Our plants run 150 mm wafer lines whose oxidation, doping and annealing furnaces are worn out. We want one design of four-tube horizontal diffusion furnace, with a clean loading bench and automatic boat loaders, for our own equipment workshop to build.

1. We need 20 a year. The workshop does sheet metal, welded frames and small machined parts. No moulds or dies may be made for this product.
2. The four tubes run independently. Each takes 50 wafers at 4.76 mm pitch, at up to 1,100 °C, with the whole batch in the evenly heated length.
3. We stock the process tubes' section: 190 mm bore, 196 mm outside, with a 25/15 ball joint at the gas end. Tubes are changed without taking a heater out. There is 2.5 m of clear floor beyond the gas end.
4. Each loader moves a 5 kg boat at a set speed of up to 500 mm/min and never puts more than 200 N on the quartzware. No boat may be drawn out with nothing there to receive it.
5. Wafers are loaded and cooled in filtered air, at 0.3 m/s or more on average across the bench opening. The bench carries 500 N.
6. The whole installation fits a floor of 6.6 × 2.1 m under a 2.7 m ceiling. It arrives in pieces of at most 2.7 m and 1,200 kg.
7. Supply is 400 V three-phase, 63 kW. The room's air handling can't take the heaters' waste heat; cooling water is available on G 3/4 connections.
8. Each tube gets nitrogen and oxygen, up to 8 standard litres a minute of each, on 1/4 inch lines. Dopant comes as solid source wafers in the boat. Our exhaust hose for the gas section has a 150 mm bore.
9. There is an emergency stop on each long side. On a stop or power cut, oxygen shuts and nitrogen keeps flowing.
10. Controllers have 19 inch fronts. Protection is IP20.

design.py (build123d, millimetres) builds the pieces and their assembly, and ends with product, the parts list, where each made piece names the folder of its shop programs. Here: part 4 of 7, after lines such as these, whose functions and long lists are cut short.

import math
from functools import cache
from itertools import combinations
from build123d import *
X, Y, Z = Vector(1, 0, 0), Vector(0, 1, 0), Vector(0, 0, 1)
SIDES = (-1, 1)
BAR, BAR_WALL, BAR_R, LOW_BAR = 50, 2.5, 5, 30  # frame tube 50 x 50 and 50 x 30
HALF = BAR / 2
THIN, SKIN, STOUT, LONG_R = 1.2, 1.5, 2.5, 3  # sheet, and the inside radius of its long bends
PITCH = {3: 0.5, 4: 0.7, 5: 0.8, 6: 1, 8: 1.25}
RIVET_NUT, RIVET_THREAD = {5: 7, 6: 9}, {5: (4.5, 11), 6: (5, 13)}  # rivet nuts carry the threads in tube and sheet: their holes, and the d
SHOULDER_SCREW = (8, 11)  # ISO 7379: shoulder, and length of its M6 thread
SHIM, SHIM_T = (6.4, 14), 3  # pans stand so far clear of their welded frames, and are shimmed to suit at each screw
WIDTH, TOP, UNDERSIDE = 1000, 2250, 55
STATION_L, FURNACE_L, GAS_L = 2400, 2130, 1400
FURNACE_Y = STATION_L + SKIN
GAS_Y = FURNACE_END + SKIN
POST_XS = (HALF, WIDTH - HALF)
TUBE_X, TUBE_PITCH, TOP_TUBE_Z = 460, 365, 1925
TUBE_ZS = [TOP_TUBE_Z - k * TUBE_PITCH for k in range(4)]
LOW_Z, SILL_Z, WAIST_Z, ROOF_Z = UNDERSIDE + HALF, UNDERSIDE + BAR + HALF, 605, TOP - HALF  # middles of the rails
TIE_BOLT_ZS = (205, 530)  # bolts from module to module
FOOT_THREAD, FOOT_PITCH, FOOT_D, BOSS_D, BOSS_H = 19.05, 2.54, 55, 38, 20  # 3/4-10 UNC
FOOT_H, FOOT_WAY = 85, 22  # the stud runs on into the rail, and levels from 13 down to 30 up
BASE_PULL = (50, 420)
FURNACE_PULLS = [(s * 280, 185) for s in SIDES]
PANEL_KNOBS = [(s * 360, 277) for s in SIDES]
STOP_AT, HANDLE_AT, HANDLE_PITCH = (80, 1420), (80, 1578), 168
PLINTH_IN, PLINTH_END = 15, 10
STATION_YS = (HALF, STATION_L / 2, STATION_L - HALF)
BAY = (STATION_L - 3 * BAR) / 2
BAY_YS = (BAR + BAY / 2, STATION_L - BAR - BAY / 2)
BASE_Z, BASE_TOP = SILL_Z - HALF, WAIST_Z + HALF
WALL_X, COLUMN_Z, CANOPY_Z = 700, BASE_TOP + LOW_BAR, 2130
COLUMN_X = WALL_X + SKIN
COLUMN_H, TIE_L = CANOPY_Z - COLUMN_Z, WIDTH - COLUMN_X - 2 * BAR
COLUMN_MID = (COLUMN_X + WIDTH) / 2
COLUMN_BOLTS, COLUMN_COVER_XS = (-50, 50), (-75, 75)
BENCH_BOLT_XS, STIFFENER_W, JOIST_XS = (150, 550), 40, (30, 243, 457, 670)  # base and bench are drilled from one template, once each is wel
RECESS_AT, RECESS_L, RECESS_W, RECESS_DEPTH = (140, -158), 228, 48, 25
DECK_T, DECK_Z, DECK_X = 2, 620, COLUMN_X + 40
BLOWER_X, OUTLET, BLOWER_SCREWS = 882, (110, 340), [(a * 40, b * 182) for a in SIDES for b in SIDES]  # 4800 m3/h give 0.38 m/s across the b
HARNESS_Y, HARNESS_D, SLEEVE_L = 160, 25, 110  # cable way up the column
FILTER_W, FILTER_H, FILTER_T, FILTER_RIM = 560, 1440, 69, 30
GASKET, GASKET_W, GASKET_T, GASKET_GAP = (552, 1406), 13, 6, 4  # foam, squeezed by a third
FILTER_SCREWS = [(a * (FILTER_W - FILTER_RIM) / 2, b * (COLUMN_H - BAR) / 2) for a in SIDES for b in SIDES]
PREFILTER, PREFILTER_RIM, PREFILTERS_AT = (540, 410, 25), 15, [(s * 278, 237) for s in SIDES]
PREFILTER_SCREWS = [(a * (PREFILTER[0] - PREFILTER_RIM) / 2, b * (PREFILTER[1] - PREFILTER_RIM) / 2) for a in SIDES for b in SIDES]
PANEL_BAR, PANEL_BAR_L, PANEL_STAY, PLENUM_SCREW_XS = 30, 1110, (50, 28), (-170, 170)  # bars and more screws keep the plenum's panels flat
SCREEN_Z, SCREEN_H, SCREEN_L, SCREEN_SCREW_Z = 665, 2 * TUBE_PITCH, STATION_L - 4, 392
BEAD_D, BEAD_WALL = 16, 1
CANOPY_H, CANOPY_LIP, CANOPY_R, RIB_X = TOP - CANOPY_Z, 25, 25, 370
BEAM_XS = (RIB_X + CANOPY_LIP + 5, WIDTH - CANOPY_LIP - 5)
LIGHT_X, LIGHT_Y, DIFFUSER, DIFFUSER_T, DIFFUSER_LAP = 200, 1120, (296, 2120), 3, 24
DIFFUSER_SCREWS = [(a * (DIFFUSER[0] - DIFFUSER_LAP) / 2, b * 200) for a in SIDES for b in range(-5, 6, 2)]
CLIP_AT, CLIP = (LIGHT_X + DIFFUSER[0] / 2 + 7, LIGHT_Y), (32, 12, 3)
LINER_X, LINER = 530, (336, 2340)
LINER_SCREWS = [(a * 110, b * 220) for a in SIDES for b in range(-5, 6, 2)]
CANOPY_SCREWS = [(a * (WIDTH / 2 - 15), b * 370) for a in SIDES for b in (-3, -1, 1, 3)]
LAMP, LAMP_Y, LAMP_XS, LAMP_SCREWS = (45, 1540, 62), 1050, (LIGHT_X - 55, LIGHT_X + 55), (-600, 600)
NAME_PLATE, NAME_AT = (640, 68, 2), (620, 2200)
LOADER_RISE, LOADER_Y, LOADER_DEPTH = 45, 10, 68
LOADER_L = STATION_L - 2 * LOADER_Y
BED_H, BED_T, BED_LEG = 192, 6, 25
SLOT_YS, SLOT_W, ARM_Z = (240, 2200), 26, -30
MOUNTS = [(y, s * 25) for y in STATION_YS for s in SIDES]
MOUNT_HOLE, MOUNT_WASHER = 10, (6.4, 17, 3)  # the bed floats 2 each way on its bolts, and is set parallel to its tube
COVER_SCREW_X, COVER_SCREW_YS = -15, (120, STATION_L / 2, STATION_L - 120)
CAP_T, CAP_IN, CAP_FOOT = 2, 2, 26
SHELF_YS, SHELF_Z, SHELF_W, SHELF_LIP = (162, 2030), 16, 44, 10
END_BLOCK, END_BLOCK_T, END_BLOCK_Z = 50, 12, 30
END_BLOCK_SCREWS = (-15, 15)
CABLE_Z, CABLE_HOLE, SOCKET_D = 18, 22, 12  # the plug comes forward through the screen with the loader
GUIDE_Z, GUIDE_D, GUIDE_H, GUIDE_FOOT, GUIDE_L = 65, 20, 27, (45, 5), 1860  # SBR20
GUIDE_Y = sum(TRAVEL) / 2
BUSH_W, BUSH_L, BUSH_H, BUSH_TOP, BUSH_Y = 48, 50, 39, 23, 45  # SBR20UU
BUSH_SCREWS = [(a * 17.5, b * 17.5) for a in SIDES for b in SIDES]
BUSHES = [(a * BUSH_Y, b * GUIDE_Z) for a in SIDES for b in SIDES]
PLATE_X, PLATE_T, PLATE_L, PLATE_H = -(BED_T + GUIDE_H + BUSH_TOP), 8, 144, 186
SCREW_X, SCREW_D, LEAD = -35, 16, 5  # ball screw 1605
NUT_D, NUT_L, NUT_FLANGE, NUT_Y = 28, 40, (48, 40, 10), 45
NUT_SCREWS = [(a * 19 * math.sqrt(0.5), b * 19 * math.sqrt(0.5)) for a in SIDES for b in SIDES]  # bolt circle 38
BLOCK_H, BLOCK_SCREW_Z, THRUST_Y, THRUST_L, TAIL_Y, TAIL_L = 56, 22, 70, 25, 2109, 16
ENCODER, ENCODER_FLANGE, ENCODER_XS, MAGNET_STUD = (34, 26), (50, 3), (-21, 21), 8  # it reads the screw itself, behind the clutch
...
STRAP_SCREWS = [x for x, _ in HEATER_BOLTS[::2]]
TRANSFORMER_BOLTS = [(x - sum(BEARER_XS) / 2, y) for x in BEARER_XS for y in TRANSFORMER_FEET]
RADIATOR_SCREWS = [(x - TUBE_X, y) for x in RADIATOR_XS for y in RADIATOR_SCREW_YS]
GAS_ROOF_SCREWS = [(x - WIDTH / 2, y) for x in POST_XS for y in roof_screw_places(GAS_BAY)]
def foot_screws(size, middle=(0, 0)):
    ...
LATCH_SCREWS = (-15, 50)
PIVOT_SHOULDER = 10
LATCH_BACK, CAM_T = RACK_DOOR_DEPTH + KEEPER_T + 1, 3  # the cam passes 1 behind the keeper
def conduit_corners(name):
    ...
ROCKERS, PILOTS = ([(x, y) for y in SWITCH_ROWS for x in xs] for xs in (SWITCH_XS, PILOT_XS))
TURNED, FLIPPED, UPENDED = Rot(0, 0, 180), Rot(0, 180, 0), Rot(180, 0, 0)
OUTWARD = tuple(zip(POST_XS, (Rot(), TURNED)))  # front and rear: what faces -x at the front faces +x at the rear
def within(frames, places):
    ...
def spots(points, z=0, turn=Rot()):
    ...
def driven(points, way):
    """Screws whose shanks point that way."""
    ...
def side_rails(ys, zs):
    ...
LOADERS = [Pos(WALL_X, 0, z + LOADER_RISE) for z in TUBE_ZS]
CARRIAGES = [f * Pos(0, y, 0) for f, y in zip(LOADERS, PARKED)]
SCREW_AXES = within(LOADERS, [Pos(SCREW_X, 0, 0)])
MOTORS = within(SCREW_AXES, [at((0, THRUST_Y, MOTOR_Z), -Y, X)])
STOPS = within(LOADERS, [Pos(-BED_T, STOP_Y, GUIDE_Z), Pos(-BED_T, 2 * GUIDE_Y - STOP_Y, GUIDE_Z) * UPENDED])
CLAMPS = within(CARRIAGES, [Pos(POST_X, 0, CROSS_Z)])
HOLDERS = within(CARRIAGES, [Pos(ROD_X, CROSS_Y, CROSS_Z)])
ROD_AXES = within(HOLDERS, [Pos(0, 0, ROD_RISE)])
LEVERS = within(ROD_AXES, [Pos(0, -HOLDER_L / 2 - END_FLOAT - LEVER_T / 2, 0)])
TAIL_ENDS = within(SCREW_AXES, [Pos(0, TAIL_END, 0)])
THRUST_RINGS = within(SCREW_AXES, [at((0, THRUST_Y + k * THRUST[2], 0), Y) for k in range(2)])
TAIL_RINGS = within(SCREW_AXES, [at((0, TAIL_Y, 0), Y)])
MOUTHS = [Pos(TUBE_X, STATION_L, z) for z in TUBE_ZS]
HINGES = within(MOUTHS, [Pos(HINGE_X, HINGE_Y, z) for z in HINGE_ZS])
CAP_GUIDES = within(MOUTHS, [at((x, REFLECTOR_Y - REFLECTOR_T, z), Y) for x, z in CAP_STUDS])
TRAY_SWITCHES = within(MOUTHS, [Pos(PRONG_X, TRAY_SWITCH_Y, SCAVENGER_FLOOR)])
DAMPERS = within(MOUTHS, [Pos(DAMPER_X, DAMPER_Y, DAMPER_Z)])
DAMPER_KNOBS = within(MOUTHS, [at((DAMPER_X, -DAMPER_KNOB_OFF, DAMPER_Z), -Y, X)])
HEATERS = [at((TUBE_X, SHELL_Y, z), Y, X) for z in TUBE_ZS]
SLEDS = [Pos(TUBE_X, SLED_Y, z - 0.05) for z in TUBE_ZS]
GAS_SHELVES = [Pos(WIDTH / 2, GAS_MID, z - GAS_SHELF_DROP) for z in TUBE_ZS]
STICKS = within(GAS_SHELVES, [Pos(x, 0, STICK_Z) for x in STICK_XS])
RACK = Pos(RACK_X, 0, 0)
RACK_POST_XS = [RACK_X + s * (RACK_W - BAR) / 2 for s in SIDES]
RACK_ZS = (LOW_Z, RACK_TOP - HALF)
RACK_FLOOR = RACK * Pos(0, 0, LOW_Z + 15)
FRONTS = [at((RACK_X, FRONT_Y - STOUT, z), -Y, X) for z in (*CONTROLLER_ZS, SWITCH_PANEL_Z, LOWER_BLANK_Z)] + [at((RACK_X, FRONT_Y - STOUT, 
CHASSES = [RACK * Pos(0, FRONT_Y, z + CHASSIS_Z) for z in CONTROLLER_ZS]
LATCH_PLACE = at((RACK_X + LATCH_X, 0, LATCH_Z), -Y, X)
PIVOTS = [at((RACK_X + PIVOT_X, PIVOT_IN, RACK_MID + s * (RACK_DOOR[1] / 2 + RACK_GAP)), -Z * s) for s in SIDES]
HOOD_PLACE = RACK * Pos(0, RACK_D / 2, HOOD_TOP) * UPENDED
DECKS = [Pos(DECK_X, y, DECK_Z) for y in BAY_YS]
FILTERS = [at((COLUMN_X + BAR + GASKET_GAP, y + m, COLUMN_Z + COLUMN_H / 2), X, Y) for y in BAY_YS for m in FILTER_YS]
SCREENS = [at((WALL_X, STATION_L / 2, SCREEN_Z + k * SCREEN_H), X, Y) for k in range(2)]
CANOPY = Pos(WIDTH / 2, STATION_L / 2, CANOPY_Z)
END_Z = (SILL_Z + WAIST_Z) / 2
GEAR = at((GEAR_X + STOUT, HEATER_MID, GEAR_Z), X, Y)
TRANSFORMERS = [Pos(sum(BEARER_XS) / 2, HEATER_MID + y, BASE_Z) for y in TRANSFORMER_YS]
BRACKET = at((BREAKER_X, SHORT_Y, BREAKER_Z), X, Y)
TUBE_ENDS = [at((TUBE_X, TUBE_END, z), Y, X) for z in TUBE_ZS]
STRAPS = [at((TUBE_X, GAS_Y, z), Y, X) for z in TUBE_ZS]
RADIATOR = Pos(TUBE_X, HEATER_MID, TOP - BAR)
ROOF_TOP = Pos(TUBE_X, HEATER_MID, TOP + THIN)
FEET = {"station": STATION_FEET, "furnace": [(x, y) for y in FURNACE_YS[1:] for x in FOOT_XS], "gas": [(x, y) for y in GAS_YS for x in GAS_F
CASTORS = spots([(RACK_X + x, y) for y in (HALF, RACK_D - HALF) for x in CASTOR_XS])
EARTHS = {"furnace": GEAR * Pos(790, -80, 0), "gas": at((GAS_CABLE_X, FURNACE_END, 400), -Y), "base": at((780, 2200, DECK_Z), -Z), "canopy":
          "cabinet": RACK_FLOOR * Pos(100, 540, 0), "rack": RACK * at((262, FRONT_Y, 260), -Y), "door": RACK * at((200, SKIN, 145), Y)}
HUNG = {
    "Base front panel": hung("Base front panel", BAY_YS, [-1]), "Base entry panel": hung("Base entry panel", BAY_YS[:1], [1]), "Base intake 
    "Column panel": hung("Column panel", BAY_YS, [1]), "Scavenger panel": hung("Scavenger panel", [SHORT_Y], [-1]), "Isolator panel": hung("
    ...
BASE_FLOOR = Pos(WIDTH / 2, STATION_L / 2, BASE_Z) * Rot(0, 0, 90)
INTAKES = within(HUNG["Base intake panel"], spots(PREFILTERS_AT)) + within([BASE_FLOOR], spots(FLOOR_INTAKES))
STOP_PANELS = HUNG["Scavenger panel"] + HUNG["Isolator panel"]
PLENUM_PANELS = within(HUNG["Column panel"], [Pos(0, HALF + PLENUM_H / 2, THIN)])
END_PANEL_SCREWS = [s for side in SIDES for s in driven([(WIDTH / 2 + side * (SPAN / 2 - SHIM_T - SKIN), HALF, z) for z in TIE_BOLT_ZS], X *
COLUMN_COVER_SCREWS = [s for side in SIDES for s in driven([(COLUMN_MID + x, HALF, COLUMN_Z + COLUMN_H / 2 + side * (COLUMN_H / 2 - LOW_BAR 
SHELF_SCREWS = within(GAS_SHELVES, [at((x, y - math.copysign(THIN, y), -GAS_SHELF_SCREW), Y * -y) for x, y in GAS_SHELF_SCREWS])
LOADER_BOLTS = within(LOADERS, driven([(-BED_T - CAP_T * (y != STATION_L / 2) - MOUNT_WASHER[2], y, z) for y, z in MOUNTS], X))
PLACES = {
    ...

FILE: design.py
    **{f"{name} screw": within(places, driven(panel_screws(name), Z)) for name, places in HUNG.items()},
    "Foot boss": spots(sum(FEET.values(), []), UNDERSIDE - BOSS_H),
    "Foot": spots(sum(FEET.values(), [])),
    # Load station
    "Plinth rail": [Pos(WIDTH / 2, STATION_L / 2, LOW_Z) * turn * Pos(PLINTH_IN + HALF - WIDTH / 2, 0, 0) for _, turn in OUTWARD],
    "Plinth end": [Pos(WIDTH / 2, STATION_L / 2 + s * (STATION_L / 2 - PLINTH_END - HALF), LOW_Z) * Rot(0, 0, -90 * s) for s in SIDES],
    "Base post": [Pos(x, y, BASE_Z) * (Rot(0, 0, 90) if y == STATION_YS[-1] else turn) for y in STATION_YS for x, turn in OUTWARD],
    "Base sill": spots([(WIDTH / 2, y) for y in STATION_YS[::2]], SILL_Z),
    "Bench rail": spots([(WIDTH / 2, y) for y in STATION_YS], WAIST_Z),
    "Base rail": side_rails(BAY_YS, (SILL_Z, WAIST_Z)),
    "Riser": spots([(COLUMN_MID, y) for y in STATION_YS], BASE_TOP + LOW_BAR / 2),
    "Base floor": [BASE_FLOOR],
    "Blower deck": DECKS,
    "Blower": within(DECKS, [Pos(BLOWER_X - DECK_X, 0, 0)]),
    "Blower screw": within(DECKS, driven([(BLOWER_X - DECK_X + x, y, -3) for x, y in BLOWER_SCREWS], Z)),
    "Blower nut": within(DECKS, spots([(BLOWER_X - DECK_X + x, y) for x, y in BLOWER_SCREWS], DECK_T)),
    "End panel": [at((WIDTH / 2, 0, END_Z), Y, -X)],
    "End panel screw": END_PANEL_SCREWS,
    "Panel shim": within(END_PANEL_SCREWS + COLUMN_COVER_SCREWS, [Pos(0, 0, -SKIN - SHIM_T)]),
    "Hand recess": [at((WIDTH / 2 + RECESS_AT[0], SKIN + RECESS_DEPTH, END_Z + RECESS_AT[1]), -Y, X)],
    "Recess trim": [at((WIDTH / 2 + RECESS_AT[0], 0, END_Z + RECESS_AT[1]), Y, -X)],
    "Bench top": [Pos(WALL_X / 2, STATION_L / 2, COLUMN_Z + SKIN) * FLIPPED],
    "Bench stiffener": spots([(WALL_X / 2, y) for y in STATION_YS], BASE_TOP + LOW_BAR / 2),
    "Bench joist": spots([(x, y) for y in BAY_YS for x in JOIST_XS], BASE_TOP + LOW_BAR / 2, Rot(0, 0, 90)),
    "Bench bolt": driven([(x, y, BASE_TOP - BAR_WALL) for y in STATION_YS for x in BENCH_BOLT_XS], Z),
    "Loading tray": spots(TRAYS_AT, COLUMN_Z + SKIN + TRAY_FOOT[1]),
    "Prefilter": within(INTAKES, [Pos(0, 0, THIN)]),
    "Prefilter screw": within(INTAKES, driven([(*s, THIN + PREFILTER[2]) for s in PREFILTER_SCREWS], -Z)),
    "Prefilter nut": within(INTAKES, spots(PREFILTER_SCREWS, 0, FLIPPED)),
    "Flush pull": within(HUNG["Base front panel"], spots([BASE_PULL])) + within(HUNG["Heater panel"], spots(FURNACE_PULLS, 0, Rot(0, 0, 90)))
                  + within(HUNG["Gas panel"], spots([(0, WAIST_Z - LOW_Z + FURNACE_PULLS[0][1])])),
    "Loader post": spots([(COLUMN_X + HALF, y) for y in STATION_YS], COLUMN_Z),
    "Column post": spots([(WIDTH - HALF, y) for y in STATION_YS], COLUMN_Z),
    "Foot tie": spots([(COLUMN_MID, y) for y in STATION_YS], COLUMN_Z + LOW_BAR / 2),
    "Head tie": spots([(COLUMN_MID, y) for y in STATION_YS], CANOPY_Z - LOW_BAR / 2),
    "Filter rail": [Pos(COLUMN_X + HALF, y, z) for y in BAY_YS for z in (COLUMN_Z + HALF, CANOPY_Z - HALF)],
    "Filter post": spots([(COLUMN_X + HALF, y + k * (BAY - BAR) / 2) for y in BAY_YS for k in (-1, 0, 1)], COLUMN_Z + BAR),
    "Column rail": spots([(WIDTH - HALF, y) for y in BAY_YS], CANOPY_Z - HALF, TURNED),
    "Column cover": [at((COLUMN_MID, 0, COLUMN_Z + COLUMN_H / 2), Y, -X)],
    "Column bolt": driven([(COLUMN_MID + x, y, COLUMN_Z + BAR_WALL) for y in STATION_YS for x in COLUMN_BOLTS], -Z),
    "Column cover screw": COLUMN_COVER_SCREWS,
    "Column end": [at((COLUMN_MID, STATION_L - BAR_R, COLUMN_Z + COLUMN_H / 2), -Y, X)],
    "Panel bar": within(PLENUM_PANELS, spots([(0, s * (PANEL_STAY_L + PANEL_BAR) / 2) for s in SIDES], 0, Rot(0, 0, 90))),
    "Panel stay": within(PLENUM_PANELS, spots([(x, 0) for x, _ in panel_screws("Column panel")[::2]])),
    "Fine filter": FILTERS,
    "Filter gasket": FILTERS,
    "Panel seal": [at((WIDTH - 11, y + s * BAY / 2, BASE_TOP + PLENUM_H / 2), -Y * s, X) for y in BAY_YS for s in SIDES],
    "Rail seal": [at((WIDTH - 11, y, BASE_TOP + PLENUM_H / 2 * (1 + s)), -Z * s, X) for y in BAY_YS for s in SIDES],
    "Cover seal": [at((COLUMN_MID + s * TIE_L / 2, 20, COLUMN_Z + COLUMN_H / 2), -X * s, Y) for s in SIDES],
    "Cover end seal": [at((COLUMN_MID, 11, COLUMN_Z + COLUMN_H / 2 + s * (COLUMN_H / 2 - LOW_BAR)), -Z * s, Y) for s in SIDES],
    "Sealant fillet": [Pos(x, y, z) for x, z in ((DECK_X + DECK_T, COLUMN_Z), (COLUMN_X + BAR, CANOPY_Z)) for y in BAY_YS],
    "Cable sleeve": spots([(COLUMN_X + HALF, HARNESS_Y + y - BAY_YS[0]) for y in BAY_YS], DECK_Z - 10) + [Pos(COLUMN_X + HALF, HARNESS_Y, CANOPY_Z + 10 - SLEEVE_L)],
    "Filter bolt": within(FILTERS, driven([(*s, FILTER_T) for s in FILTER_SCREWS], -Z)),
    "Air screen": SCREENS,
    "Screen screw": within(SCREENS, driven([(y - STATION_L / 2, SCREEN_SCREW_Z) for y in STATION_YS], Z)),
    "Corner bead": [Pos(WALL_X - BEAD_D / 2, STATION_L - BEAD_D / 2 - 2, z + LOADER_RISE - TUBE_PITCH / 2) for z in TUBE_ZS[:3]],
    "Canopy": [CANOPY],
    "Canopy corner": [Pos(CANOPY_R, CANOPY_R, TOP - CORNER_H / 2) * Rot(0, 0, 45)],
    "Canopy rib": [at((RIB_X, STATION_L / 2, CANOPY_Z + (CANOPY_H + SKIN) / 2), X, -Z)],
    "Canopy beam": spots([(sum(BEAM_XS) / 2, y) for y in STATION_YS], CANOPY_Z + SKIN + LOW_BAR / 2),
    "Rib bush": [at((RIB_X, HARNESS_Y, CANOPY_Z + (CANOPY_H + SKIN) / 2), X)],
    "Canopy bolt": driven([(COLUMN_MID + x, y, CANOPY_Z + SKIN + BAR_WALL) for y in STATION_YS for x in COLUMN_BOLTS], -Z),
    "Canopy roof": [CANOPY * Pos(0, 0, CANOPY_H)],
    "Canopy roof screw": within([CANOPY], driven([(*s, CANOPY_H + THIN) for s in CANOPY_SCREWS], -Z)),
    "Lamp": spots([(x, LAMP_Y) for x in LAMP_XS], TOP),
    "Lamp screw": driven([(x, LAMP_Y + y, TOP + THIN) for x in LAMP_XS for y in LAMP_SCREWS], -Z),
    "Diffuser": [Pos(LIGHT_X, LIGHT_Y, CANOPY_Z - DIFFUSER_T)],
    "Diffuser screw": driven([(LIGHT_X + x, LIGHT_Y + y, CANOPY_Z - DIFFUSER_T) for x, y in DIFFUSER_SCREWS], Z),
    "Diffuser clip": [Pos(*CLIP_AT, CANOPY_Z)],
    "Clip screw": driven([(*CLIP_AT, CANOPY_Z - DIFFUSER_T - CLIP[2])], Z),
    "Ceiling liner": [Pos(LINER_X, STATION_L / 2, CANOPY_Z - THIN)],
    "Liner screw": driven([(LINER_X + x, STATION_L / 2 + y, CANOPY_Z - THIN) for x, y in LINER_SCREWS], Z),
    "Name plate": [at((0, *NAME_AT), -X, -Y)],
    # Loaders
    "Loader bed": LOADERS,
    "Loader bolt": LOADER_BOLTS,
    "Loader washer": within(LOADER_BOLTS, [Pos(0, 0, -MOUNT_WASHER[2])]),
    "Loader cover": LOADERS,
    "Loader cover screw": within(LOADERS, [s for side in SIDES for s in driven([(COVER_SCREW_X, y, side * (BED_H / 2 + THIN)) for y in COVER_SCREW_YS], -Z * side)]),
    "End cap": within(LOADERS, [Pos(-BED_T, LOADER_Y + CAP_IN, 0), Pos(-BED_T, LOADER_Y + LOADER_L - CAP_IN, 0) * UPENDED]),
    "Rod shelf": within(LOADERS, [Pos(-LOADER_DEPTH, SHELF_YS[0], SHELF_Z)]),
    "Shelf end": within(LOADERS, [Pos(-LOADER_DEPTH, SHELF_YS[0] - END_BLOCK_T / 2, END_BLOCK_Z)]),
    "Shelf end screw": within(LOADERS, driven([(THIN - LOADER_DEPTH, SHELF_YS[0] - END_BLOCK_T / 2, END_BLOCK_Z + z) for z in END_BLOCK_SCREWS], -X)),
    "Guide rail": within(LOADERS, [Pos(-BED_T - GUIDE_H, GUIDE_Y, s * GUIDE_Z) for s in SIDES]),
    "Rail screw": within(LOADERS, driven([(-BED_T - GUIDE_FOOT[1], y, z) for y, z in RAIL_SCREWS], X)),
    "Ball bushing": within(CARRIAGES, [Pos(-BED_T - GUIDE_H, y, z) for y, z in BUSHES]),
    "Bushing screw": within(CARRIAGES, driven([(ARM_X, y, z) for y, z in BUSH_HOLES], X)),
    "Carriage plate": within(CARRIAGES, [Pos(ARM_X, 0, 0)]),
    "Nut bracket": within(CARRIAGES, [Pos(SCREW_X, NUT_Y, 0)]),
    "Bracket screw": within(CARRIAGES, driven([(ARM_X, y, z) for y, z in BRACKET_HOLES], X)),
    "Ball nut": within(CARRIAGES, [Pos(SCREW_X, NUT_Y - NUT_L / 2, 0)]),
    "Ball nut screw": within(CARRIAGES, driven([(SCREW_X + x, NUT_Y - NUT_L / 2 - NUT_FLANGE[2], z) for x, z in NUT_SCREWS], Y)),
    "Ball screw": SCREW_AXES,
    "Thrust block": within(SCREW_AXES, [Pos(0, THRUST_Y, 0)]),
    "Tail block": within(SCREW_AXES, [Pos(0, TAIL_Y + TAIL[2] / 2, 0)]),
    "Block screw": within(LOADERS, driven([(PLATE_X, y, z) for y, z in BLOCK_SCREWS], X)),
    "Thrust inner ring": THRUST_RINGS,
    "Thrust outer ring": THRUST_RINGS,
    "Tail inner ring": TAIL_RINGS,
    "Tail outer ring": TAIL_RINGS,
    "Tail clip": within(TAIL_RINGS, [Pos(0, 0, TAIL[2])]),
    "Encoder magnet": within(TAIL_ENDS, [at((0, 0, 0), Y, X)]),
    "Encoder": within(TAIL_ENDS, [at((0, 0, 0), Y, X)]),
    "Encoder screw": within(TAIL_ENDS, driven([(x, ENCODER_FLANGE[1], 0) for x in ENCODER_XS], -Y)),
    "Door switch": within(TAIL_ENDS, [Pos(0, 0, DOOR_SWITCH_Z)]),
    "Door switch screw": within(TAIL_ENDS, driven([(x, DOOR_SWITCH[1], DOOR_SWITCH_Z) for x in DOOR_SWITCH_XS], -Y)),
    "Door holder": within(TAIL_ENDS, [Pos(0, 0, DOOR_HOLDER_Z)]),
    "Door holder screw": within(TAIL_ENDS, driven([(x, DOOR_HOLDER[1], DOOR_HOLDER_Z) for x in DOOR_SWITCH_XS], -Y)),
    "Lock nut": within(SCREW_AXES, [at((0, THRUST_Y, 0), -Y)]),
    "Motor plate": within(SCREW_AXES, [Pos(0, THRUST_Y, 0)]),
    "Motor plate screw": within(SCREW_AXES, driven([(x, THRUST_Y - MOTOR_PLATE_T, z) for x, z in RETAINER_SCREWS], Y)),
    "Motor stator": MOTORS,
    "Motor rotor": MOTORS,
    "Motor screw": within(MOTORS, driven([(*s, MOTOR_PLATE_T) for s in MOTOR_SCREWS], -Z)),
    "Motor pulley": within(SCREW_AXES, [Pos(0, BELT_Y, MOTOR_Z)]),
    "Pulley set screw": within(SCREW_AXES, driven([(0.5 - MOTOR_SHAFT[0] / 2 - 5, PULLEY_SET_Y, MOTOR_Z)], X)),
    "Screw pulley": within(SCREW_AXES, [Pos(0, BELT_Y, 0)]),
    "Clutch hub": within(SCREW_AXES, [Pos(0, BELT_Y, 0)]),
    "Clutch nut": within(SCREW_AXES, [at((0, BELT_Y - PULLEY_W / 2, 0), -Y)]),
    "Clutch set screw": within(SCREW_AXES, driven([(0.5 - DRIVE_END_D / 2 - 5, CLUTCH_SET_Y, 0)], X)),
    "Belt": within(SCREW_AXES, [Pos(0, BELT_Y, 0)]),
    "Stop bracket": STOPS,
    "Stop screw": within(LOADERS, driven([(-BED_T - STOP_T, y, z) for y, z in STOP_FEET], X)),
    "Buffer": within(STOPS, [at((STOP_X + BED_T, 0, -STOP_OFF), Y)]),
    "Limit switch": within(STOPS, [at((LIMIT_X + BED_T, 0, LIMIT_OFF), Y)]),
    "Buffer nut": within(STOPS, [at((STOP_X + BED_T, -STOP_T, -STOP_OFF), -Y)]),
    "Switch nut": within(STOPS, [at((LIMIT_X + BED_T, -STOP_T, LIMIT_OFF), -Y)]),
    "Arm": within(CARRIAGES, [Pos(ARM_X, 0, ARM_Z)]),
    "Arm screw": within(CARRIAGES, driven([(ARM_X - ARM_SEAT, y, ARM_Z) for y in ARM_SCREWS], X)),
    "Arm pin": within(CARRIAGES, [at((PLATE_X, y, ARM_Z), -X) for y in ARM_PINS]),
    "Loader socket": within(LOADERS, [at((-BED_T, HARNESS_Y, CABLE_Z), -X)]),
    "Post": within(CARRIAGES, [Pos(POST_X, 0, POST_TOP)]),
    "Cross clamp": CLAMPS,
    "Cross rod": within(HOLDERS, [at((-HOLDER_W / 2, 0, 0), -X)]),
    "Rod holder": HOLDERS,
    "Holder screw": within(HOLDERS, driven([(0, HOLDER_L / 2, -CROSS_D / 2 - PINCH_OFF)], -Y)),
    "Stop pin": within(ROD_AXES, [at((x, -HOLDER_L / 2 - STOP_PIN_OUT, z), Y) for x, z in LEVER_STOPS]),
    "Rod sleeve": within(ROD_AXES, [at((0, HOLDER_L / 2, 0), Y, X)]),
    "Rod lever": LEVERS,
    "Lever screw": within(LEVERS, driven([(-LEVER_W / 2, 0, LEVER_SCREW_Z)], X)),
    "Thumb screw": within(CARRIAGES, [at((POST_X - POST_D / 2 - PINCH_OFF, -ARM_W / 2, ARM_Z), -Y), at((POST_X - CLAMP_W / 2, POST_D / 2 + PINCH_OFF, CROSS_Z), -X),
                                      at((POST_X, CROSS_Y - CROSS_D / 2 - PINCH_OFF, CROSS_Z + CLAMP_H / 2), Z)]),
    "Rod screw": within(ROD_AXES, [at((-(SLEEVE_D - SLIP) / 2 - ROD_SCREW_L, 0, 0), -X)]),
    "Push rod": within(ROD_AXES[:2], [Pos(0, -ROD_TAIL, 0)]) + within(LOADERS[2:], [Pos(-LOADER_DEPTH - SHELF_W / 2, SHELF_YS[0] + 5, SHELF_Z + THIN + ROD_D / 2 - 0.05)]),
    # Furnace
    "Wall post": spots([(x, FURNACE_YS[0]) for x in POST_XS], UNDERSIDE),
    "Furnace post": [Pos(x, FURNACE_YS[1], UNDERSIDE) * turn for x, turn in OUTWARD],
    "Joint post": spots([(x, FURNACE_YS[2]) for x in POST_XS], UNDERSIDE),
    "Furnace cross rail": [Pos(WIDTH / 2, FURNACE_YS[0], LOW_Z)] + [Pos(WIDTH / 2, y, z) for y in FURNACE_YS[1:] for z in (WAIST_Z, ROOF_Z)],
    "Furnace foot rail": spots([(WIDTH / 2, y) for y in FURNACE_YS[1:]], LOW_Z),
    "Furnace floor": [Pos(WIDTH / 2, FURNACE_MID, UNDERSIDE)],
    "Short rail": side_rails([SHORT_Y], (LOW_Z, ROOF_Z)),
    "Furnace rail": side_rails([HEATER_MID], (LOW_Z, WAIST_Z, ROOF_Z)),
    "Heater upright": [Pos(TUBE_X + x, y, BASE_TOP) * turn for y, turn in zip(FURNACE_YS[1:], (Rot(), TURNED)) for x, _ in HEATER_BOLTS[::2]],
    "Heater ledge": [Pos(sum(LEDGE_XS) / 2, HEATER_MID + s * (HEATER_L - LEDGE[0]) / 2, z - (HEATER_PLATE[1] + LEDGE[1]) / 2) for s in SIDES for z in TUBE_ZS],
    "Bearer": spots([(x, HEATER_MID) for x in BEARER_XS], LOW_Z) + spots([(x, HEATER_MID) for x in RADIATOR_XS], ROOF_Z, FLIPPED),
    "Gear plate": [GEAR],
    "Breaker bracket": [BRACKET],
    "Main breaker": [BRACKET * Pos(0, 0, STOUT)],
    "Breaker handle": [BRACKET * Pos(0, 0, STOUT + BREAKER[2] + BREAKER_NOSE[1])],
    "Breaker screw": within([BRACKET], driven([(0, y, STOUT + 3) for y in lug_places(BREAKER)], -Z)),
    **{name: within([GEAR], spots(places)) for name, (_, places) in SWITCHGEAR.items()},
    "Switchgear screw": within([GEAR], driven([(*s, 3) for name in SWITCHGEAR for s in gear_screws(name)], -Z)),

    "Transformer": TRANSFORMERS,
    "Transformer bolt": within(TRANSFORMERS, driven([(*s, 5) for s in TRANSFORMER_BOLTS], -Z)),
    "Radiator": [RADIATOR],
    "Radiator bolt": within([RADIATOR], driven([(*s, -3) for s in RADIATOR_SCREWS], Z)),
    "Fan": within([ROOF_TOP], spots([(0, y) for y in FAN_YS])),
    "Fan screw": within([ROOF_TOP], driven([(*s, FAN_FLANGE[1]) for s in FAN_HOLES], -Z)),
    "Fan nut": within([ROOF_TOP], spots(FAN_HOLES, -THIN, FLIPPED)),
    "Water bush": within([ROOF_TOP], spots(WATER_PORTS, 0, FLIPPED)),
    "Roof bush": [Pos(*FAN_LEADS_AT, TOP + THIN) * FLIPPED],
    "Furnace roof": [Pos(WIDTH / 2, FURNACE_MID, TOP)],
    "Furnace roof screw": driven([(WIDTH / 2 + x, FURNACE_MID + y, TOP + THIN) for x, y in FURNACE_ROOF_SCREWS], -Z),
    "Mains gland": [Pos(*MAINS_ENTRY, TOP + THIN)],
    "Gland nut": [at((*MAINS_ENTRY, TOP), -Z)],
    "Gear plate bush": within([GEAR], spots(CABLE_WAYS, 0, FLIPPED)),
    "Panel lining": within(HUNG["Heater panel"], [Pos(0, 0, THIN)]),
    "Emergency stop": within(STOP_PANELS, [at((*STOP_AT, 0), -Z)]),
    "Stop nut": within(STOP_PANELS, spots([STOP_AT], THIN)),
    "Bow handle": within(STOP_PANELS, spots([HANDLE_AT], 0, FLIPPED)),
    "Handle screw": within(STOP_PANELS, driven([(HANDLE_AT[0], HANDLE_AT[1] + s * HANDLE_PITCH / 2, THIN) for s in SIDES], -Z)),
    "Panel knob": within(HUNG["Transformer panel"], spots(PANEL_KNOBS, 0, FLIPPED)),
    "Panel knob screw": within(HUNG["Transformer panel"], driven([(*s, THIN) for s in PANEL_KNOBS], -Z)),
    "End wall": [at((WIDTH / 2, STATION_L, WALL_MID), Y, -X)],
    "Trunk bush": [at((TRUNK_AT[0], STATION_L, TRUNK_AT[1]), Y)],
    "End wall screw": [s for side in SIDES for s in driven([(WIDTH / 2 + side * (WIDTH / 2 + SKIN), FURNACE_YS[0], z) for z in WALL_SCREW_ZS], -X * side)],
    "Tie bolt": driven([(x, y, z) for y in (FURNACE_Y + BAR_WALL, GAS_Y + BAR_WALL) for x in POST_XS for z in TIE_BOLT_ZS], -Y),
    "Mouth frame": within(MOUTHS, [at((0, 0, 0), -Y, X)]),
    "Scavenger hood": MOUTHS,
    "Scavenger side": MOUTHS,
    "Scavenger tray": MOUTHS,
    "Tray switch": TRAY_SWITCHES,
    "Tray switch nut": within(TRAY_SWITCHES, [Pos(0, 0, SKIN)]),
    "Exhaust duct": [at((DUCT_X, STATION_L + DAMPER_Y, DUCT_MID), -X, -Y)],
    "Duct lid": [Pos(DUCT_X - DUCT[0], STATION_L + DAMPER_Y, DUCT_ZS[0])],
    "Damper body": DAMPERS,
    "Damper blade": DAMPERS,
    "Damper knob": DAMPER_KNOBS,
    "Knob set screw": within(DAMPER_KNOBS, driven([(0.5 - SPINDLE_D / 2 - 6, 0, KNOB_SET_Z)], X)),
    "Tube door": within(MOUTHS, [at((0, DOOR_Y, 0), Y, -X)]),
    "Reflector": within(MOUTHS, [at((0, REFLECTOR_Y, 0), -Y, -Z)]),
    "Door pad": within(MOUTHS, [at((0, DOOR_Y + SKIN, 0), Y, -X)]),
    "Cap stud": CAP_GUIDES,
    "Cap spring": within(CAP_GUIDES, [Pos(0, 0, REFLECTOR_T)]),
    "Cap washer": within(CAP_GUIDES, [Pos(0, 0, CAP_STUD[1])]),
    "Cap stud screw": within(CAP_GUIDES, [Pos(0, 0, CAP_STUD[1] + CAP_WASHER[2])]),
    "Cap carrier": within(MOUTHS, [at((0, CARRIER_Y, 0), Y, X)]),
    "Stem collar": within(MOUTHS, [at((0, CARRIER_Y - STEM_COLLAR[1], 0), Y, X)]),
    "Stem set screw": within(MOUTHS, driven([(0, STEM_SET_Y, STEM_FLAT + STEM_SET_L)], -Z)),
    "Door knob": within(MOUTHS, [at((KNOB_X, DOOR_Y, 0), -Y)]),
    "Door knob screw": within(MOUTHS, driven([(KNOB_X, DOOR_Y + SKIN, 0)], -Y)),
    "Catch magnet": within(MOUTHS, [at((MAGNET_X, -MOUTH_T, 0), -Y)]),
    "Hinge foot": HINGES,
    "Hinge leaf": HINGES,
    "Heater shell": HEATERS,
    "Heater plate": within(HEATERS, [turn * Pos(0, 0, SHELL_L / 2) for turn in (UPENDED, Rot())]),
    "Heater bolt": within(HEATERS, driven([(*b, -SHELL_L / 2) for b in HEATER_BOLTS], -Z)),
    "Heater pin": within(HEATERS, driven([(*b, SHELL_L / 2 + HEATER_PLATE_T - GROWTH) for b in HEATER_PINS], Z)),
    "Terminal strip": within(HEATERS, [Pos(STRIP_X, 0, 0)]),
    "Inner fibre": HEATERS,
    "Middle fibre": HEATERS,
    "Outer fibre": HEATERS,
    "Vestibule": within(HEATERS, [turn * Pos(0, 0, SHELL_L / 2 - VESTIBULE_L) for turn in (UPENDED, Rot())]),
    "Coil": HEATERS,
    "Coil spacer": within(HEATERS, [Rot(0, 0, 360 * (k + 0.5) / SPACER_ROWS) for k in range(SPACER_ROWS)]),
    "Power tap": within(HEATERS, [at((0, 0, z), X) for z in TAP_YS]),
    "Tap bush": within(HEATERS, [at((0, 0, z), X) for z in TAP_YS]),
    "Thermocouple": within(HEATERS, [at((STRIP_X + STRIP_T, 0, z), X) for z in PROBE_YS]),
    "Tube collar": within(MOUTHS, [at((0, SCAVENGER[1], 0), Y)]),
    "Rear collar": [at((TUBE_X, HEATER_END, z), Y) for z in TUBE_ZS],
    "Process tube": [at((TUBE_X, QUARTZ_Y, z), Y) for z in TUBE_ZS],
    "Tube cap": MOUTHS,
    "Heat plug": TUBE_ENDS,
    "Tube strap": STRAPS,
    "Strap screw": within(STRAPS, driven([(x, 0, STOUT) for x in STRAP_SCREWS], -Z)),
    "Gas inlet": TUBE_ENDS,
    "Sled": SLEDS,
    "Wafer load": within(SLEDS, [Pos(0, WAFER_Y, 0)]),
    # Gas cabinet
    "Gas near post": spots([(x, GAS_YS[0]) for x in POST_XS], UNDERSIDE),
    "Gas far post": spots([(x, GAS_YS[1]) for x in POST_XS], UNDERSIDE, TURNED),
    "Gas cross rail": [Pos(WIDTH / 2, GAS_YS[0], z) for z in (WAIST_Z, ROOF_Z)],
    "Gas foot rail": [Pos(WIDTH / 2, GAS_YS[0], LOW_Z)],
    "Gas floor": [Pos(WIDTH / 2, GAS_MID, UNDERSIDE)],
    "Gas end rail": [Pos(WIDTH / 2, GAS_YS[1], z) * Rot(0, 0, -90) for z in (LOW_Z, ROOF_Z)],
    "Gas rail": side_rails([GAS_MID], (LOW_Z, ROOF_Z)),
    "Partition": [at((WIDTH / 2, GAS_Y, 0), -Y, X)],
    "Partition bush": [at((GAS_CABLE_X, GAS_Y, z + GAS_CABLE_RISE), -Y) for z in TUBE_ZS],
    "Gas shelf": within(GAS_SHELVES, [UPENDED]),
    "Gas shelf screw": SHELF_SCREWS,
    "Shelf shim": within(SHELF_SCREWS, [Pos(0, 0, -THIN - SHIM_T)]),
    "Flow controller": within(STICKS, [Pos(0, -FLOW_L / 2, 0)]),
    "Flow controller screw": within(STICKS, driven([(0, y, -STICK_Z - THIN) for y in FLOW_SCREWS], Z)),
    "Gas filter": within(STICKS, [Pos(0, FLOW_L / 2, 0)]),
    "Regulator": within(STICKS, [Pos(0, FLOW_L / 2 + GAS_FILTER_L, 0)]),
    "Hand valve": within(STICKS, [Pos(0, FLOW_L / 2 + GAS_FILTER_L + REGULATOR_L, 0)]),
    "Nitrogen valve": within(STICKS[::2], [Pos(0, -FLOW_L / 2 - VALVE_L, 0)]),
    "Oxygen valve": within(STICKS[1::2], [Pos(0, -FLOW_L / 2 - VALVE_L, 0)]),
    "Check valve": within(STICKS, [Pos(0, -FLOW_L / 2 - VALVE_L - CHECK_L, 0)]),
    "Gas roof": [Pos(WIDTH / 2, GAS_MID, TOP)],
    "Gas roof screw": driven([(WIDTH / 2 + x, GAS_MID + y, TOP + THIN) for x, y in GAS_ROOF_SCREWS], -Z),
    "Exhaust collar": [Pos(WIDTH / 2, GAS_MID, TOP + THIN)],
    # Control cabinet
    "Cabinet post": spots([(x, y) for y in (HALF, RACK_D - HALF) for x in RACK_POST_XS], UNDERSIDE),
    "Cabinet sill": [Pos(RACK_X, HALF, z) for z in RACK_ZS],
    "Cabinet back rail": [Pos(RACK_X, RACK_D - HALF, z) * Rot(0, 0, -90) for z in RACK_ZS],
    "Cabinet side rail": [Pos(x, RACK_D / 2, z) * turn for x, turn in zip(RACK_POST_XS, (Rot(), TURNED)) for z in RACK_ZS],
    "Castor fork": CASTORS,
    "Castor wheel": within(CASTORS, [at((0, 0, CASTOR_WHEEL[0] / 2), X, -Z)]),
    "Castor screw": within(CASTORS, driven([(x, 0, UNDERSIDE - CASTOR_PLATE[2]) for x in CASTOR_SCREWS], Z)),
    "Cabinet floor": [RACK_FLOOR],
    "Rack rail": [RACK * Pos(0, 0, RACK_MID) * turn for turn in (Rot(), FLIPPED)],
    "Latch keeper": [RACK * Pos(-RACK_SPAN / 2, RACK_DOOR_DEPTH, LATCH_Z - LOCK_DROP)],
    "Roll stop": [Pos(WIDTH + 1, -ROLL_STOP[1] / 2, ROLL_STOP_Z) * Rot(0, 90, 0), Pos(RACK_X - (RACK_W + ROLL_STOP[0]) / 2, ROLL + ROLL_STOP[1] / 2, ROLL_STOP_Z)],  # on the column, and on the cabinet
    "Power supply": [RACK_FLOOR * Pos(*SUPPLY_AT)],
    "Safety relay": [RACK_FLOOR * Pos(*RELAY_AT)],
    "Supply screw": within([RACK_FLOOR], driven([(*s, 2) for s in foot_screws(SUPPLY, SUPPLY_AT) + foot_screws(RELAY, RELAY_AT)], -Z)),
    "Controller front": FRONTS[:4],
    "Switch panel": FRONTS[4:5],
    "Blank front": FRONTS[5:],
    "Front screw": [f * s for f, h in zip(FRONTS, [CONTROLLER_H] * 4 + [SWITCH_PANEL_H] + [BLANK_H] * 2) for s in driven(front_screws(h), -Z)],
    "Chassis": CHASSES,
    "Standoff": within(CHASSES, spots([(x, BOARD_Y + y) for x, y in BOARD_SCREWS])),
    "Controller board": within(CHASSES, [Pos(0, BOARD_Y, STANDOFF_H)]),
    "Board screw": within(CHASSES, driven([(x, BOARD_Y + y, STANDOFF_H + BOARD_T) for x, y in BOARD_SCREWS], -Z)),
    "Display": FRONTS[:4],
    "Display screw": within(FRONTS[:4], driven(DISPLAY_SCREWS, -Z)),
    "Soft keys": within(FRONTS[:4], spots([SOFT_KEYS_AT])),
    "Keypad": within(FRONTS[:4], spots([KEYPAD_AT])),
    "Rocker switch": within(FRONTS[4:5], spots(ROCKERS)),
    "Pilot lamp": within(FRONTS[4:5], spots(PILOTS)),
    "Cabinet door": [at((RACK_X, 0, RACK_MID), Y, -X)],
    "Pane": [at((RACK_X, SKIN, RACK_MID), Y, -X)],
    "Pivot washer": PIVOTS[:1],  # the door stands on it, and has 4 of room above
    "Pivot screw": within(PIVOTS, [Pos(0, 0, PIVOT_SHOULDER)]),
    "Latch body": [LATCH_PLACE],
    "Latch plug": [LATCH_PLACE * Pos(0, -LOCK_DROP, 0)],
    "Latch cam": [LATCH_PLACE * Pos(0, -LOCK_DROP, -LATCH_BACK)],
    "Cam screw": within([LATCH_PLACE], driven([(0, -LOCK_DROP, -LATCH_BACK - CAM_T)], Z)),
    "Latch screw": within([LATCH_PLACE], driven([(0, y, -SKIN) for y in LATCH_SCREWS], Z)),
    "Hood": [HOOD_PLACE],
    "Hood spacer": within([HOOD_PLACE], spots(HOOD_SCREWS, SKIN)),
    "Hood screw": within([HOOD_PLACE], driven(HOOD_SCREWS, Z)),
    **{name: [Pos(conduit_corners(name)[0])] for name in CONDUITS},
    **{f"{name} nut": [at(conduit_corners(name)[0] - Z * SKIN, -Z), at(conduit_corners(name)[-1] - X * THIN, -X)] for name in CONDUITS},
    "Earth stud": list(EARTHS.values()),
}


def under(grip, *screws):
    """The places of the rivet nuts for these screws, which clamp so much."""
    return within([place for name in screws for place in PLACES[name]], [Pos(0, 0, -grip)])


def under_panels(*panels):
    return under(THIN, *(f"{name} screw" for name in panels))


# The rivet nuts of each welded frame, by thread
RIVETED = {
    "base": {5: under_panels("Base front panel", "Base entry panel", "Base intake panel"),
             6: under(SKIN + SHIM_T, "End panel screw") + under(BAR_WALL, "Column bolt") + under(BAR_WALL + SKIN, "Tie bolt")[:4]},
    "bench": {5: [], 6: under(BAR_WALL, "Bench bolt")},
    "column": {5: under_panels("Column panel") + under(SKIN + SHIM_T, "Column cover screw") + under(SKIN, "Screen screw"),
               6: under(FILTER_T + GASKET_GAP, "Filter bolt") + under(BAR_WALL + SKIN, "Canopy bolt") + within(LOADERS, driven([(SKIN, y, z) for y, z in MOUNTS], X))},
    "furnace": {5: under_panels("Scavenger panel", "Isolator panel", "Heater panel", "Transformer panel", "Switchgear panel", "Furnace roof")
                   + under(SKIN, "End wall screw") + under(3, "Switchgear screw", "Breaker screw"),
                6: under(5, "Transformer bolt") + under(3, "Radiator bolt") + under(HEATER_PLATE_T, "Heater bolt") + under(2 * GROWTH, "Heater pin")
                   + under(BAR_WALL + SKIN, "Tie bolt")[4:] + under(STOUT + SKIN, "Strap screw")},
    "gas": {5: under_panels("Gas panel", "Gas end panel", "Gas roof") + under(THIN + SHIM_T, "Gas shelf screw"), 6: []},
    "cabinet": {5: under_panels("Cabinet side", "Cabinet back") + under(2, "Supply screw") + under(STOUT, "Front screw") + under(HOOD_TOP - RACK_TOP, "Hood screw"),
                6: under(PIVOT_SHOULDER, "Pivot screw") + under(CASTOR_PLATE[2], "Castor screw")},
}
PLACES |= {f"Rivet nut M{d}": [place for nuts in RIVETED.values() for place in nuts[d]] for d in RIVET_NUT}


# ==== What each piece is made of, or bought as
S235, DC01, AL6061 = "mild steel S235", "steel DC01", "aluminium 6061-T6"
SS303, SS304, SS316, SS430 = "stainless steel 303", "stainless steel 304", "stainless steel 316", "stainless steel 430"  # magnets hold on 430
CREAM, GREY, BRUSHED, POLISHED, ANODISED, STEEL = "#c3d0bf paint", "#9fb0a8 paint", "stainless steel", "polished stainless steel", "aluminium", "steel"
BALL_SCREW = "rolled ball screw 16 x 5 with flange nut, ends machined"
STEPPER = "stepper motor NEMA 23, 1 N m, 24 V 2 A"
THRUST_BEARING, TAIL_BEARING = "angular-contact ball bearing 7001-2RS, 12 x 28 x 8", "ball bearing 6000-2RS, 10 x 26 x 8"
CLUTCH = "friction slip clutch 0.05 to 0.5 N m, set to 0.12, bore 10, with self-locking nut"
DAMPER = "butterfly damper 60 with weld ends and friction gland"
HINGE = "weld-on hinge 12 x 50, stainless"
ELEMENT = "three-zone heating element 15 kW, FeCrAl coil in ceramic fibre"
STOP_BUTTON = "emergency stop button 22 mm, 24 V, two break contacts"
GLAND = "cable gland M50 x 1.5 with lock nut"
MAIN_BREAKER = "circuit breaker 400 V 125 A, three poles and neutral, with lockable rotary handle"
PLUNGER_SWITCH = "roller-plunger switch M12 x 1 with nut, stainless, heat-proof, 24 V, make contact, 3 N"
CASTOR = "low fixed castor 45 x 25 with side brake, 100 kg"
CAM_LATCH = "flush quarter-turn cabinet latch"


def male(d, pitch, start, end):
    return {"male": True, "d": d, "pitch": pitch, "from": start, "to": end}


def female(d, start, end, pitch=None):
    return {"male": False, "d": d, "pitch": pitch or PITCH[d], "from": start, "to": end}


def sealed(length):
    return [male(VCR_D, VCR_PITCH, (0, 0, 0), (0, -VCR_L, 0)), female(VCR_D, (0, length, 0), (0, length - VCR_L, 0), VCR_PITCH)]


def conduit_threads(name):
    first, *_, last = conduit_corners(name)
    return [male(CONDUITS[name][1], 1.5, end, end + way * 12) for end, way in ((first - first, -Z), (last - first, -X))]


def rivet_nut(d, grams):
    start, end = RIVET_THREAD[d]
    return bought(f"rivet nut M{d}, knurled, flush head", "zinc steel", grams, [female(d, (0, 0, -start), (0, 0, -end))])


def shoulder_screw(length):
    d, thread = SHOULDER_SCREW
    return bought(f"shoulder screw ISO 7379, {d} x {length}, M6", STEEL, 12, [male(6, 1, (0, 0, -length), (0, 0, -length - thread))])


def made(folder, material, finish, threads=()):
    return {"folder": folder, "material": material, "finish": finish, **({"threads": threads} if threads else {})}


def stainless(name):
    return {"bought": name, "finish": BRUSHED}


def bought(name, finish, grams, threads=(), **more):
    return {"bought": name, "finish": finish, "grams": grams, **({"threads": threads} if threads else {}), **more}


PIECES = {
    "Foot boss": made("foot_boss", S235, CREAM),
    "Foot": bought("levelling foot 3/4-10 UNC, 55 pad", STEEL, 260, [male(FOOT_THREAD, FOOT_PITCH, (0, 0, FOOT_H), (0, 0, 22))]),
    "Plinth rail": made("plinth_rail", S235, CREAM),
    "Plinth end": made("plinth_end", S235, CREAM),
    "Base post": made("base_post", S235, CREAM),
    "Base sill": made("cross_rail", S235, CREAM),
    "Bench rail": made("bench_rail", S235, CREAM),
    "Base rail": made("station_rail", S235, CREAM),
    "Riser": made("riser", S235, CREAM),
    "Base floor": made("base_floor", DC01, CREAM),
    "Blower deck": made("blower_deck", DC01, CREAM),
    "Blower": bought("centrifugal blower 230 V 1000 W, EC, constant flow, 2400 m3/h at up to 500 Pa", "zinc steel", 16000),
    "Blower screw": stainless("ISO4762 M5x8"),
    "Blower nut": {"bought": "CLINCH M5"},
    "End panel": made("end_panel", DC01, CREAM),
    "End panel screw": stainless("ISO7380 M6x20"),
    "Panel shim": bought("shim pack 6.4 x 14, 3 in all", BRUSHED, 3),
    "Hand recess": made("hand_recess", DC01, CREAM),
    "Recess trim": bought("edge trim, EPDM", "dark grey rubber", 25, material="rubber EPDM"),
    "Bench top": made("bench_top", SS304, BRUSHED),
    "Bench stiffener": made("bench_stiffener", SS304, BRUSHED),
    "Bench joist": made("bench_joist", SS304, BRUSHED),
    "Bench bolt": stainless("ISO4762 M6x16"),
    "Loading tray": bought("quartz loading tray 420, hook-on, for tube 190/196", "clear", 1300, material="glass"),
    "Base front panel": made("base_front_panel", DC01, GREY),
    "Base entry panel": made("base_entry_panel", DC01, CREAM),
    "Base intake panel": made("base_intake_panel", DC01, CREAM),
    "Prefilter": bought("pleated prefilter G4 with face guard, 540 x 410 x 25", "white plastic", 900),
    "Prefilter screw": stainless("ISO7380 M5x30"),
    "Prefilter nut": {"bought": "CLINCH M5"},
    "Flush pull": bought("snap-in flush pull 130 x 40", "light grey plastic", 18, material="ABS"),
    "Loader post": made("loader_post", S235, CREAM),
    "Column post": made("column_post", S235, CREAM),
    "Foot tie": made("foot_tie", S235, CREAM),
    "Head tie": made("head_tie", S235, CREAM),
    "Filter rail": made("filter_rail", S235, CREAM),
    "Filter post": made("filter_post", S235, CREAM),
    "Column rail": made("column_rail", S235, CREAM),
    "Column cover": made("column_cover", DC01, CREAM),
    "Column bolt": stainless("ISO4762 M6x16"),
    "Column cover screw": stainless("ISO7380 M5x16"),
    "Column end": made("column_end", DC01, CREAM),
    "Column panel": made("column_panel", DC01, CREAM),
    "Panel bar": made("panel_bar", DC01, CREAM),
    "Panel stay": made("panel_stay", DC01, CREAM),
    "Fine filter": bought("mini-pleat air filter U15, 560 x 1440 x 69", "white plastic", 8000),
    "Filter gasket": bought("filter gasket of closed-cell foam 13 x 6", "black foam", 40, material="foam"),
    "Panel seal": bought("self-adhesive foam strip 10 x 3", "black foam", 6, material="foam"),
    "Rail seal": bought("self-adhesive foam strip 10 x 3", "black foam", 5, material="foam"),
    "Cover seal": bought("self-adhesive foam strip 10 x 4.5", "black foam", 9, material="foam"),
    "Cover end seal": bought("self-adhesive foam strip 10 x 4.5", "black foam", 1, material="foam"),
    "Sealant fillet": bought("neutral silicone sealant, fillet of 10", "white rubber", 60, material="silicone"),
    "Cable sleeve": bought("rigid conduit 25, cut to 110", "light grey plastic", 17, material="PVC"),
    "Filter bolt": stainless("ISO4762 M6x90"),
    "Air screen": bought("perforated sheet 304, 1.5 thick, Rv 2-3.5, 30% open, cut to size", BRUSHED, 14700, material=SS304),
    "Screen screw": stainless("ISO7380 M5x12"),
    "Corner bead": made("corner_bead", SS304, POLISHED),
    "Canopy": made("canopy", DC01, CREAM),
    "Canopy corner": made("canopy_corner", DC01, CREAM),
    "Canopy rib": made("canopy_rib", DC01, CREAM),
    "Canopy beam": made("canopy_beam", S235, CREAM),
    "Rib bush": bought("snap-in cable grommet 25", "black plastic", 2, material="PA6"),
    "Canopy bolt": stainless("ISO4762 M6x16"),
    "Canopy roof": made("canopy_roof", DC01, CREAM),
    "Canopy roof screw": {"bought": "TAPPING 4.2x9.5"},
    "Lamp": bought("batten lamp 230 V 58 W, 1500", "white plastic", 1900, [female(4, (0, y, 0), (0, y, -12)) for y in LAMP_SCREWS]),
    "Lamp screw": stainless("ISO7380 M4x10"),
    "Diffuser": made("diffuser", "acrylic", "white plastic"),
    "Diffuser screw": {"bought": "TAPPING 4.2x9.5"},
    "Diffuser clip": bought("panel clip 32 x 12 for 3 thick", "white plastic", 2, material="PA6"),
    "Clip screw": {"bought": "TAPPING 4.2x13"},
    "Ceiling liner": made("ceiling_liner", SS304, BRUSHED),
    "Liner screw": {"bought": "TAPPING 4.2x9.5"},
    "Name plate": made("name_plate", "acrylic", "#4a4644 plastic"),
    "Loader bed": made("loader_bed", "aluminium 6063-T6", ANODISED),
    "Loader bolt": stainless("ISO7380 M6x25"),
    "Loader washer": bought("thick washer DIN 7349, 6.4 x 17 x 3, stainless", BRUSHED, 5),
    "Loader cover": made("loader_cover", SS304, POLISHED),
    "Loader cover screw": stainless("ISO7380 M4x6"),
    "End cap": made("end_cap", SS304, BRUSHED),
    "Rod shelf": made("rod_shelf", SS304, POLISHED),
    "Shelf end": made("shelf_end", "acetal (POM)", "black plastic"),
    "Shelf end screw": stainless("ISO7380 M4x10"),
    "Guide rail": bought("supported shaft SBR20 x 1860, hardened and ground, six foot holes slotted 5.5 x 8 to order", "blackened steel", 6100),
    "Rail screw": stainless("ISO7380 M5x10"),  # its wide head spans the slot
    "Ball bushing": bought("open linear ball bushing block SBR20UU", "aluminium", 200, [female(6, (-BUSH_TOP, *s), (11 - BUSH_TOP, *s)) for s in BUSH_SCREWS]),
    "Bushing screw": stainless("ISO10642 M6x16"),
    "Carriage plate": made("carriage_plate", AL6061, ANODISED),
    "Nut bracket": made("nut_bracket", AL6061, ANODISED),
    "Bracket screw": stainless("ISO10642 M5x16"),
    "Ball nut": bought(BALL_SCREW, STEEL, 190),
    "Ball nut screw": stainless("ISO4762 M5x20"),
    "Ball screw": bought(BALL_SCREW, STEEL, 3000, [male(THRUST[0], 1, (0, THRUST_Y - LOCK_NUT_L, 0), (0, THRUST_Y, 0)), female(4, (0, TAIL_END, 0), (0, TAIL_END - MAGNET_STUD - 2, 0))]),
    "Thrust block": made("thrust_block", AL6061, ANODISED),
    "Tail block": made("tail_block", AL6061, ANODISED),
    "Block screw": stainless("ISO4762 M5x55"),
    "Thrust inner ring": bought(THRUST_BEARING, STEEL, 7),
    "Thrust outer ring": bought(THRUST_BEARING, STEEL, 15),
    "Tail inner ring": bought(TAIL_BEARING, STEEL, 6),
    "Tail outer ring": bought(TAIL_BEARING, STEEL, 13),
    "Tail clip": {"bought": "DIN6799 8"},
    "Encoder magnet": bought("screw-in encoder magnet M4", STEEL, 4, [male(4, PITCH[4], (0, 0, 0), (0, 0, -MAGNET_STUD))]),
    "Encoder": bought("magnetic absolute encoder 34, 4096 turns without battery, 24 V, RS-485, with plug", "black paint", 60),
    "Encoder screw": stainless("ISO4762 M3x10"),
    "Door switch": bought("inductive proximity switch 30 x 12 x 10, flush, immune to magnetic fields, 24 V, NPN, 4 mm on all metals, with plug", "#d9a400 plastic", 12),
    "Door switch screw": stainless("ISO4762 M3x20"),
    "Door holder": bought("magnet catch 30 x 12 x 12, SmCo between steel poles, 20 N", STEEL, 30),
    "Door holder screw": stainless("ISO4762 M3x20"),
    "Lock nut": bought("self-locking bearing nut M12 x 1", "blackened steel", 12, [female(THRUST[0], (0, 0, 0), (0, 0, LOCK_NUT_L), 1)]),
    "Motor plate": made("motor_plate", AL6061, ANODISED),
    "Motor plate screw": stainless("ISO4762 M4x14"),
    "Motor stator": bought(STEPPER, "black paint", 780, [female(4, (*s, 0), (*s, -8)) for s in MOTOR_SCREWS]),
    "Motor rotor": bought(STEPPER, STEEL, 270),
    "Motor screw": stainless("ISO4762 M4x12"),
    "Motor pulley": bought("timing pulley HTD 3M, 20 teeth, bore 6.35", "aluminium", 11, [female(4, (-8, PULLEY_SET_Y - BELT_Y, 0), (-3, PULLEY_SET_Y - BELT_Y, 0))]),
    "Pulley set screw": stainless("ISO4026 M4x5"),
    "Screw pulley": bought("timing pulley HTD 3M, 40 teeth, bore 16", "aluminium", 29),
    "Clutch hub": bought(CLUTCH, STEEL, 45, [male(CLUTCH_D, 1, (0, DRIVE_END_Y - BELT_Y, 0), (0, -PULLEY_W / 2, 0)), female(4, (-8, CLUTCH_SET_Y - BELT_Y, 0), (-5, CLUTCH_SET_Y - BELT_Y, 0))]),
    "Clutch nut": bought(CLUTCH, "blackened steel", 22, [female(CLUTCH_D, (0, 0, 0), (0, 0, 10), 1)]),
    "Clutch set screw": stainless("ISO4026 M4x5"),
    "Belt": bought("timing belt HTD 210-3M-9", "black rubber", 5, material="rubber CR"),
    "Stop bracket": made("stop_bracket", DC01, "zinc steel"),
    "Stop screw": stainless("ISO4762 M5x8"),
    "Buffer": bought("rubber buffer 14 x 15, M5", "black rubber", 5, [male(5, 0.8, (0, 0, 0), (0, 0, -8))]),
    "Limit switch": bought("inductive proximity switch M8 x 1, 24 V, NPN, 6 mm on all metals, with plug", "chrome", 14, [male(8, 1, (0, 0, BUFFER_L - SWITCH_BACK), (0, 0, -18))]),
    "Buffer nut": stainless("ISO4032 M5"),
    "Switch nut": stainless("ISO4035 M8x1"),
    "Arm": made("arm", AL6061, ANODISED),
    "Arm screw": stainless("ISO4762 M5x16"),
    "Arm pin": bought("spring pin ISO 8752, 4 x 16, stainless", BRUSHED, 1),
    "Loader socket": bought("panel socket M12 x 1, 12 poles, 1.5 A, keyed", "chrome", 15, [male(SOCKET_D, 1, (0, 0, 0), (0, 0, -BED_T - 10))]),
    "Post": made("post", SS303, POLISHED),
    "Cross clamp": made("cross_clamp", AL6061, ANODISED),
    "Cross rod": made("cross_rod", SS303, POLISHED),
    "Rod holder": made("rod_holder", AL6061, ANODISED),

    "Holder screw": stainless("ISO4762 M6x35"),
    "Rod sleeve": made("rod_sleeve", "acetal (POM)", "white plastic"),
    "Rod lever": made("rod_lever", AL6061, ANODISED),
    "Lever screw": stainless("ISO4762 M5x30"),
    "Stop pin": bought("spring pin ISO 8752, 4 x 16, stainless", BRUSHED, 1),
    "Thumb screw": bought("knurled screw M6 x 25 with hexagon socket, stainless", BRUSHED, 30, [male(6, 1, (0, 0, 0), (0, 0, -PINCH_L))]),  # set with a key to 5 N m, a clamp holds 27 N m on the post
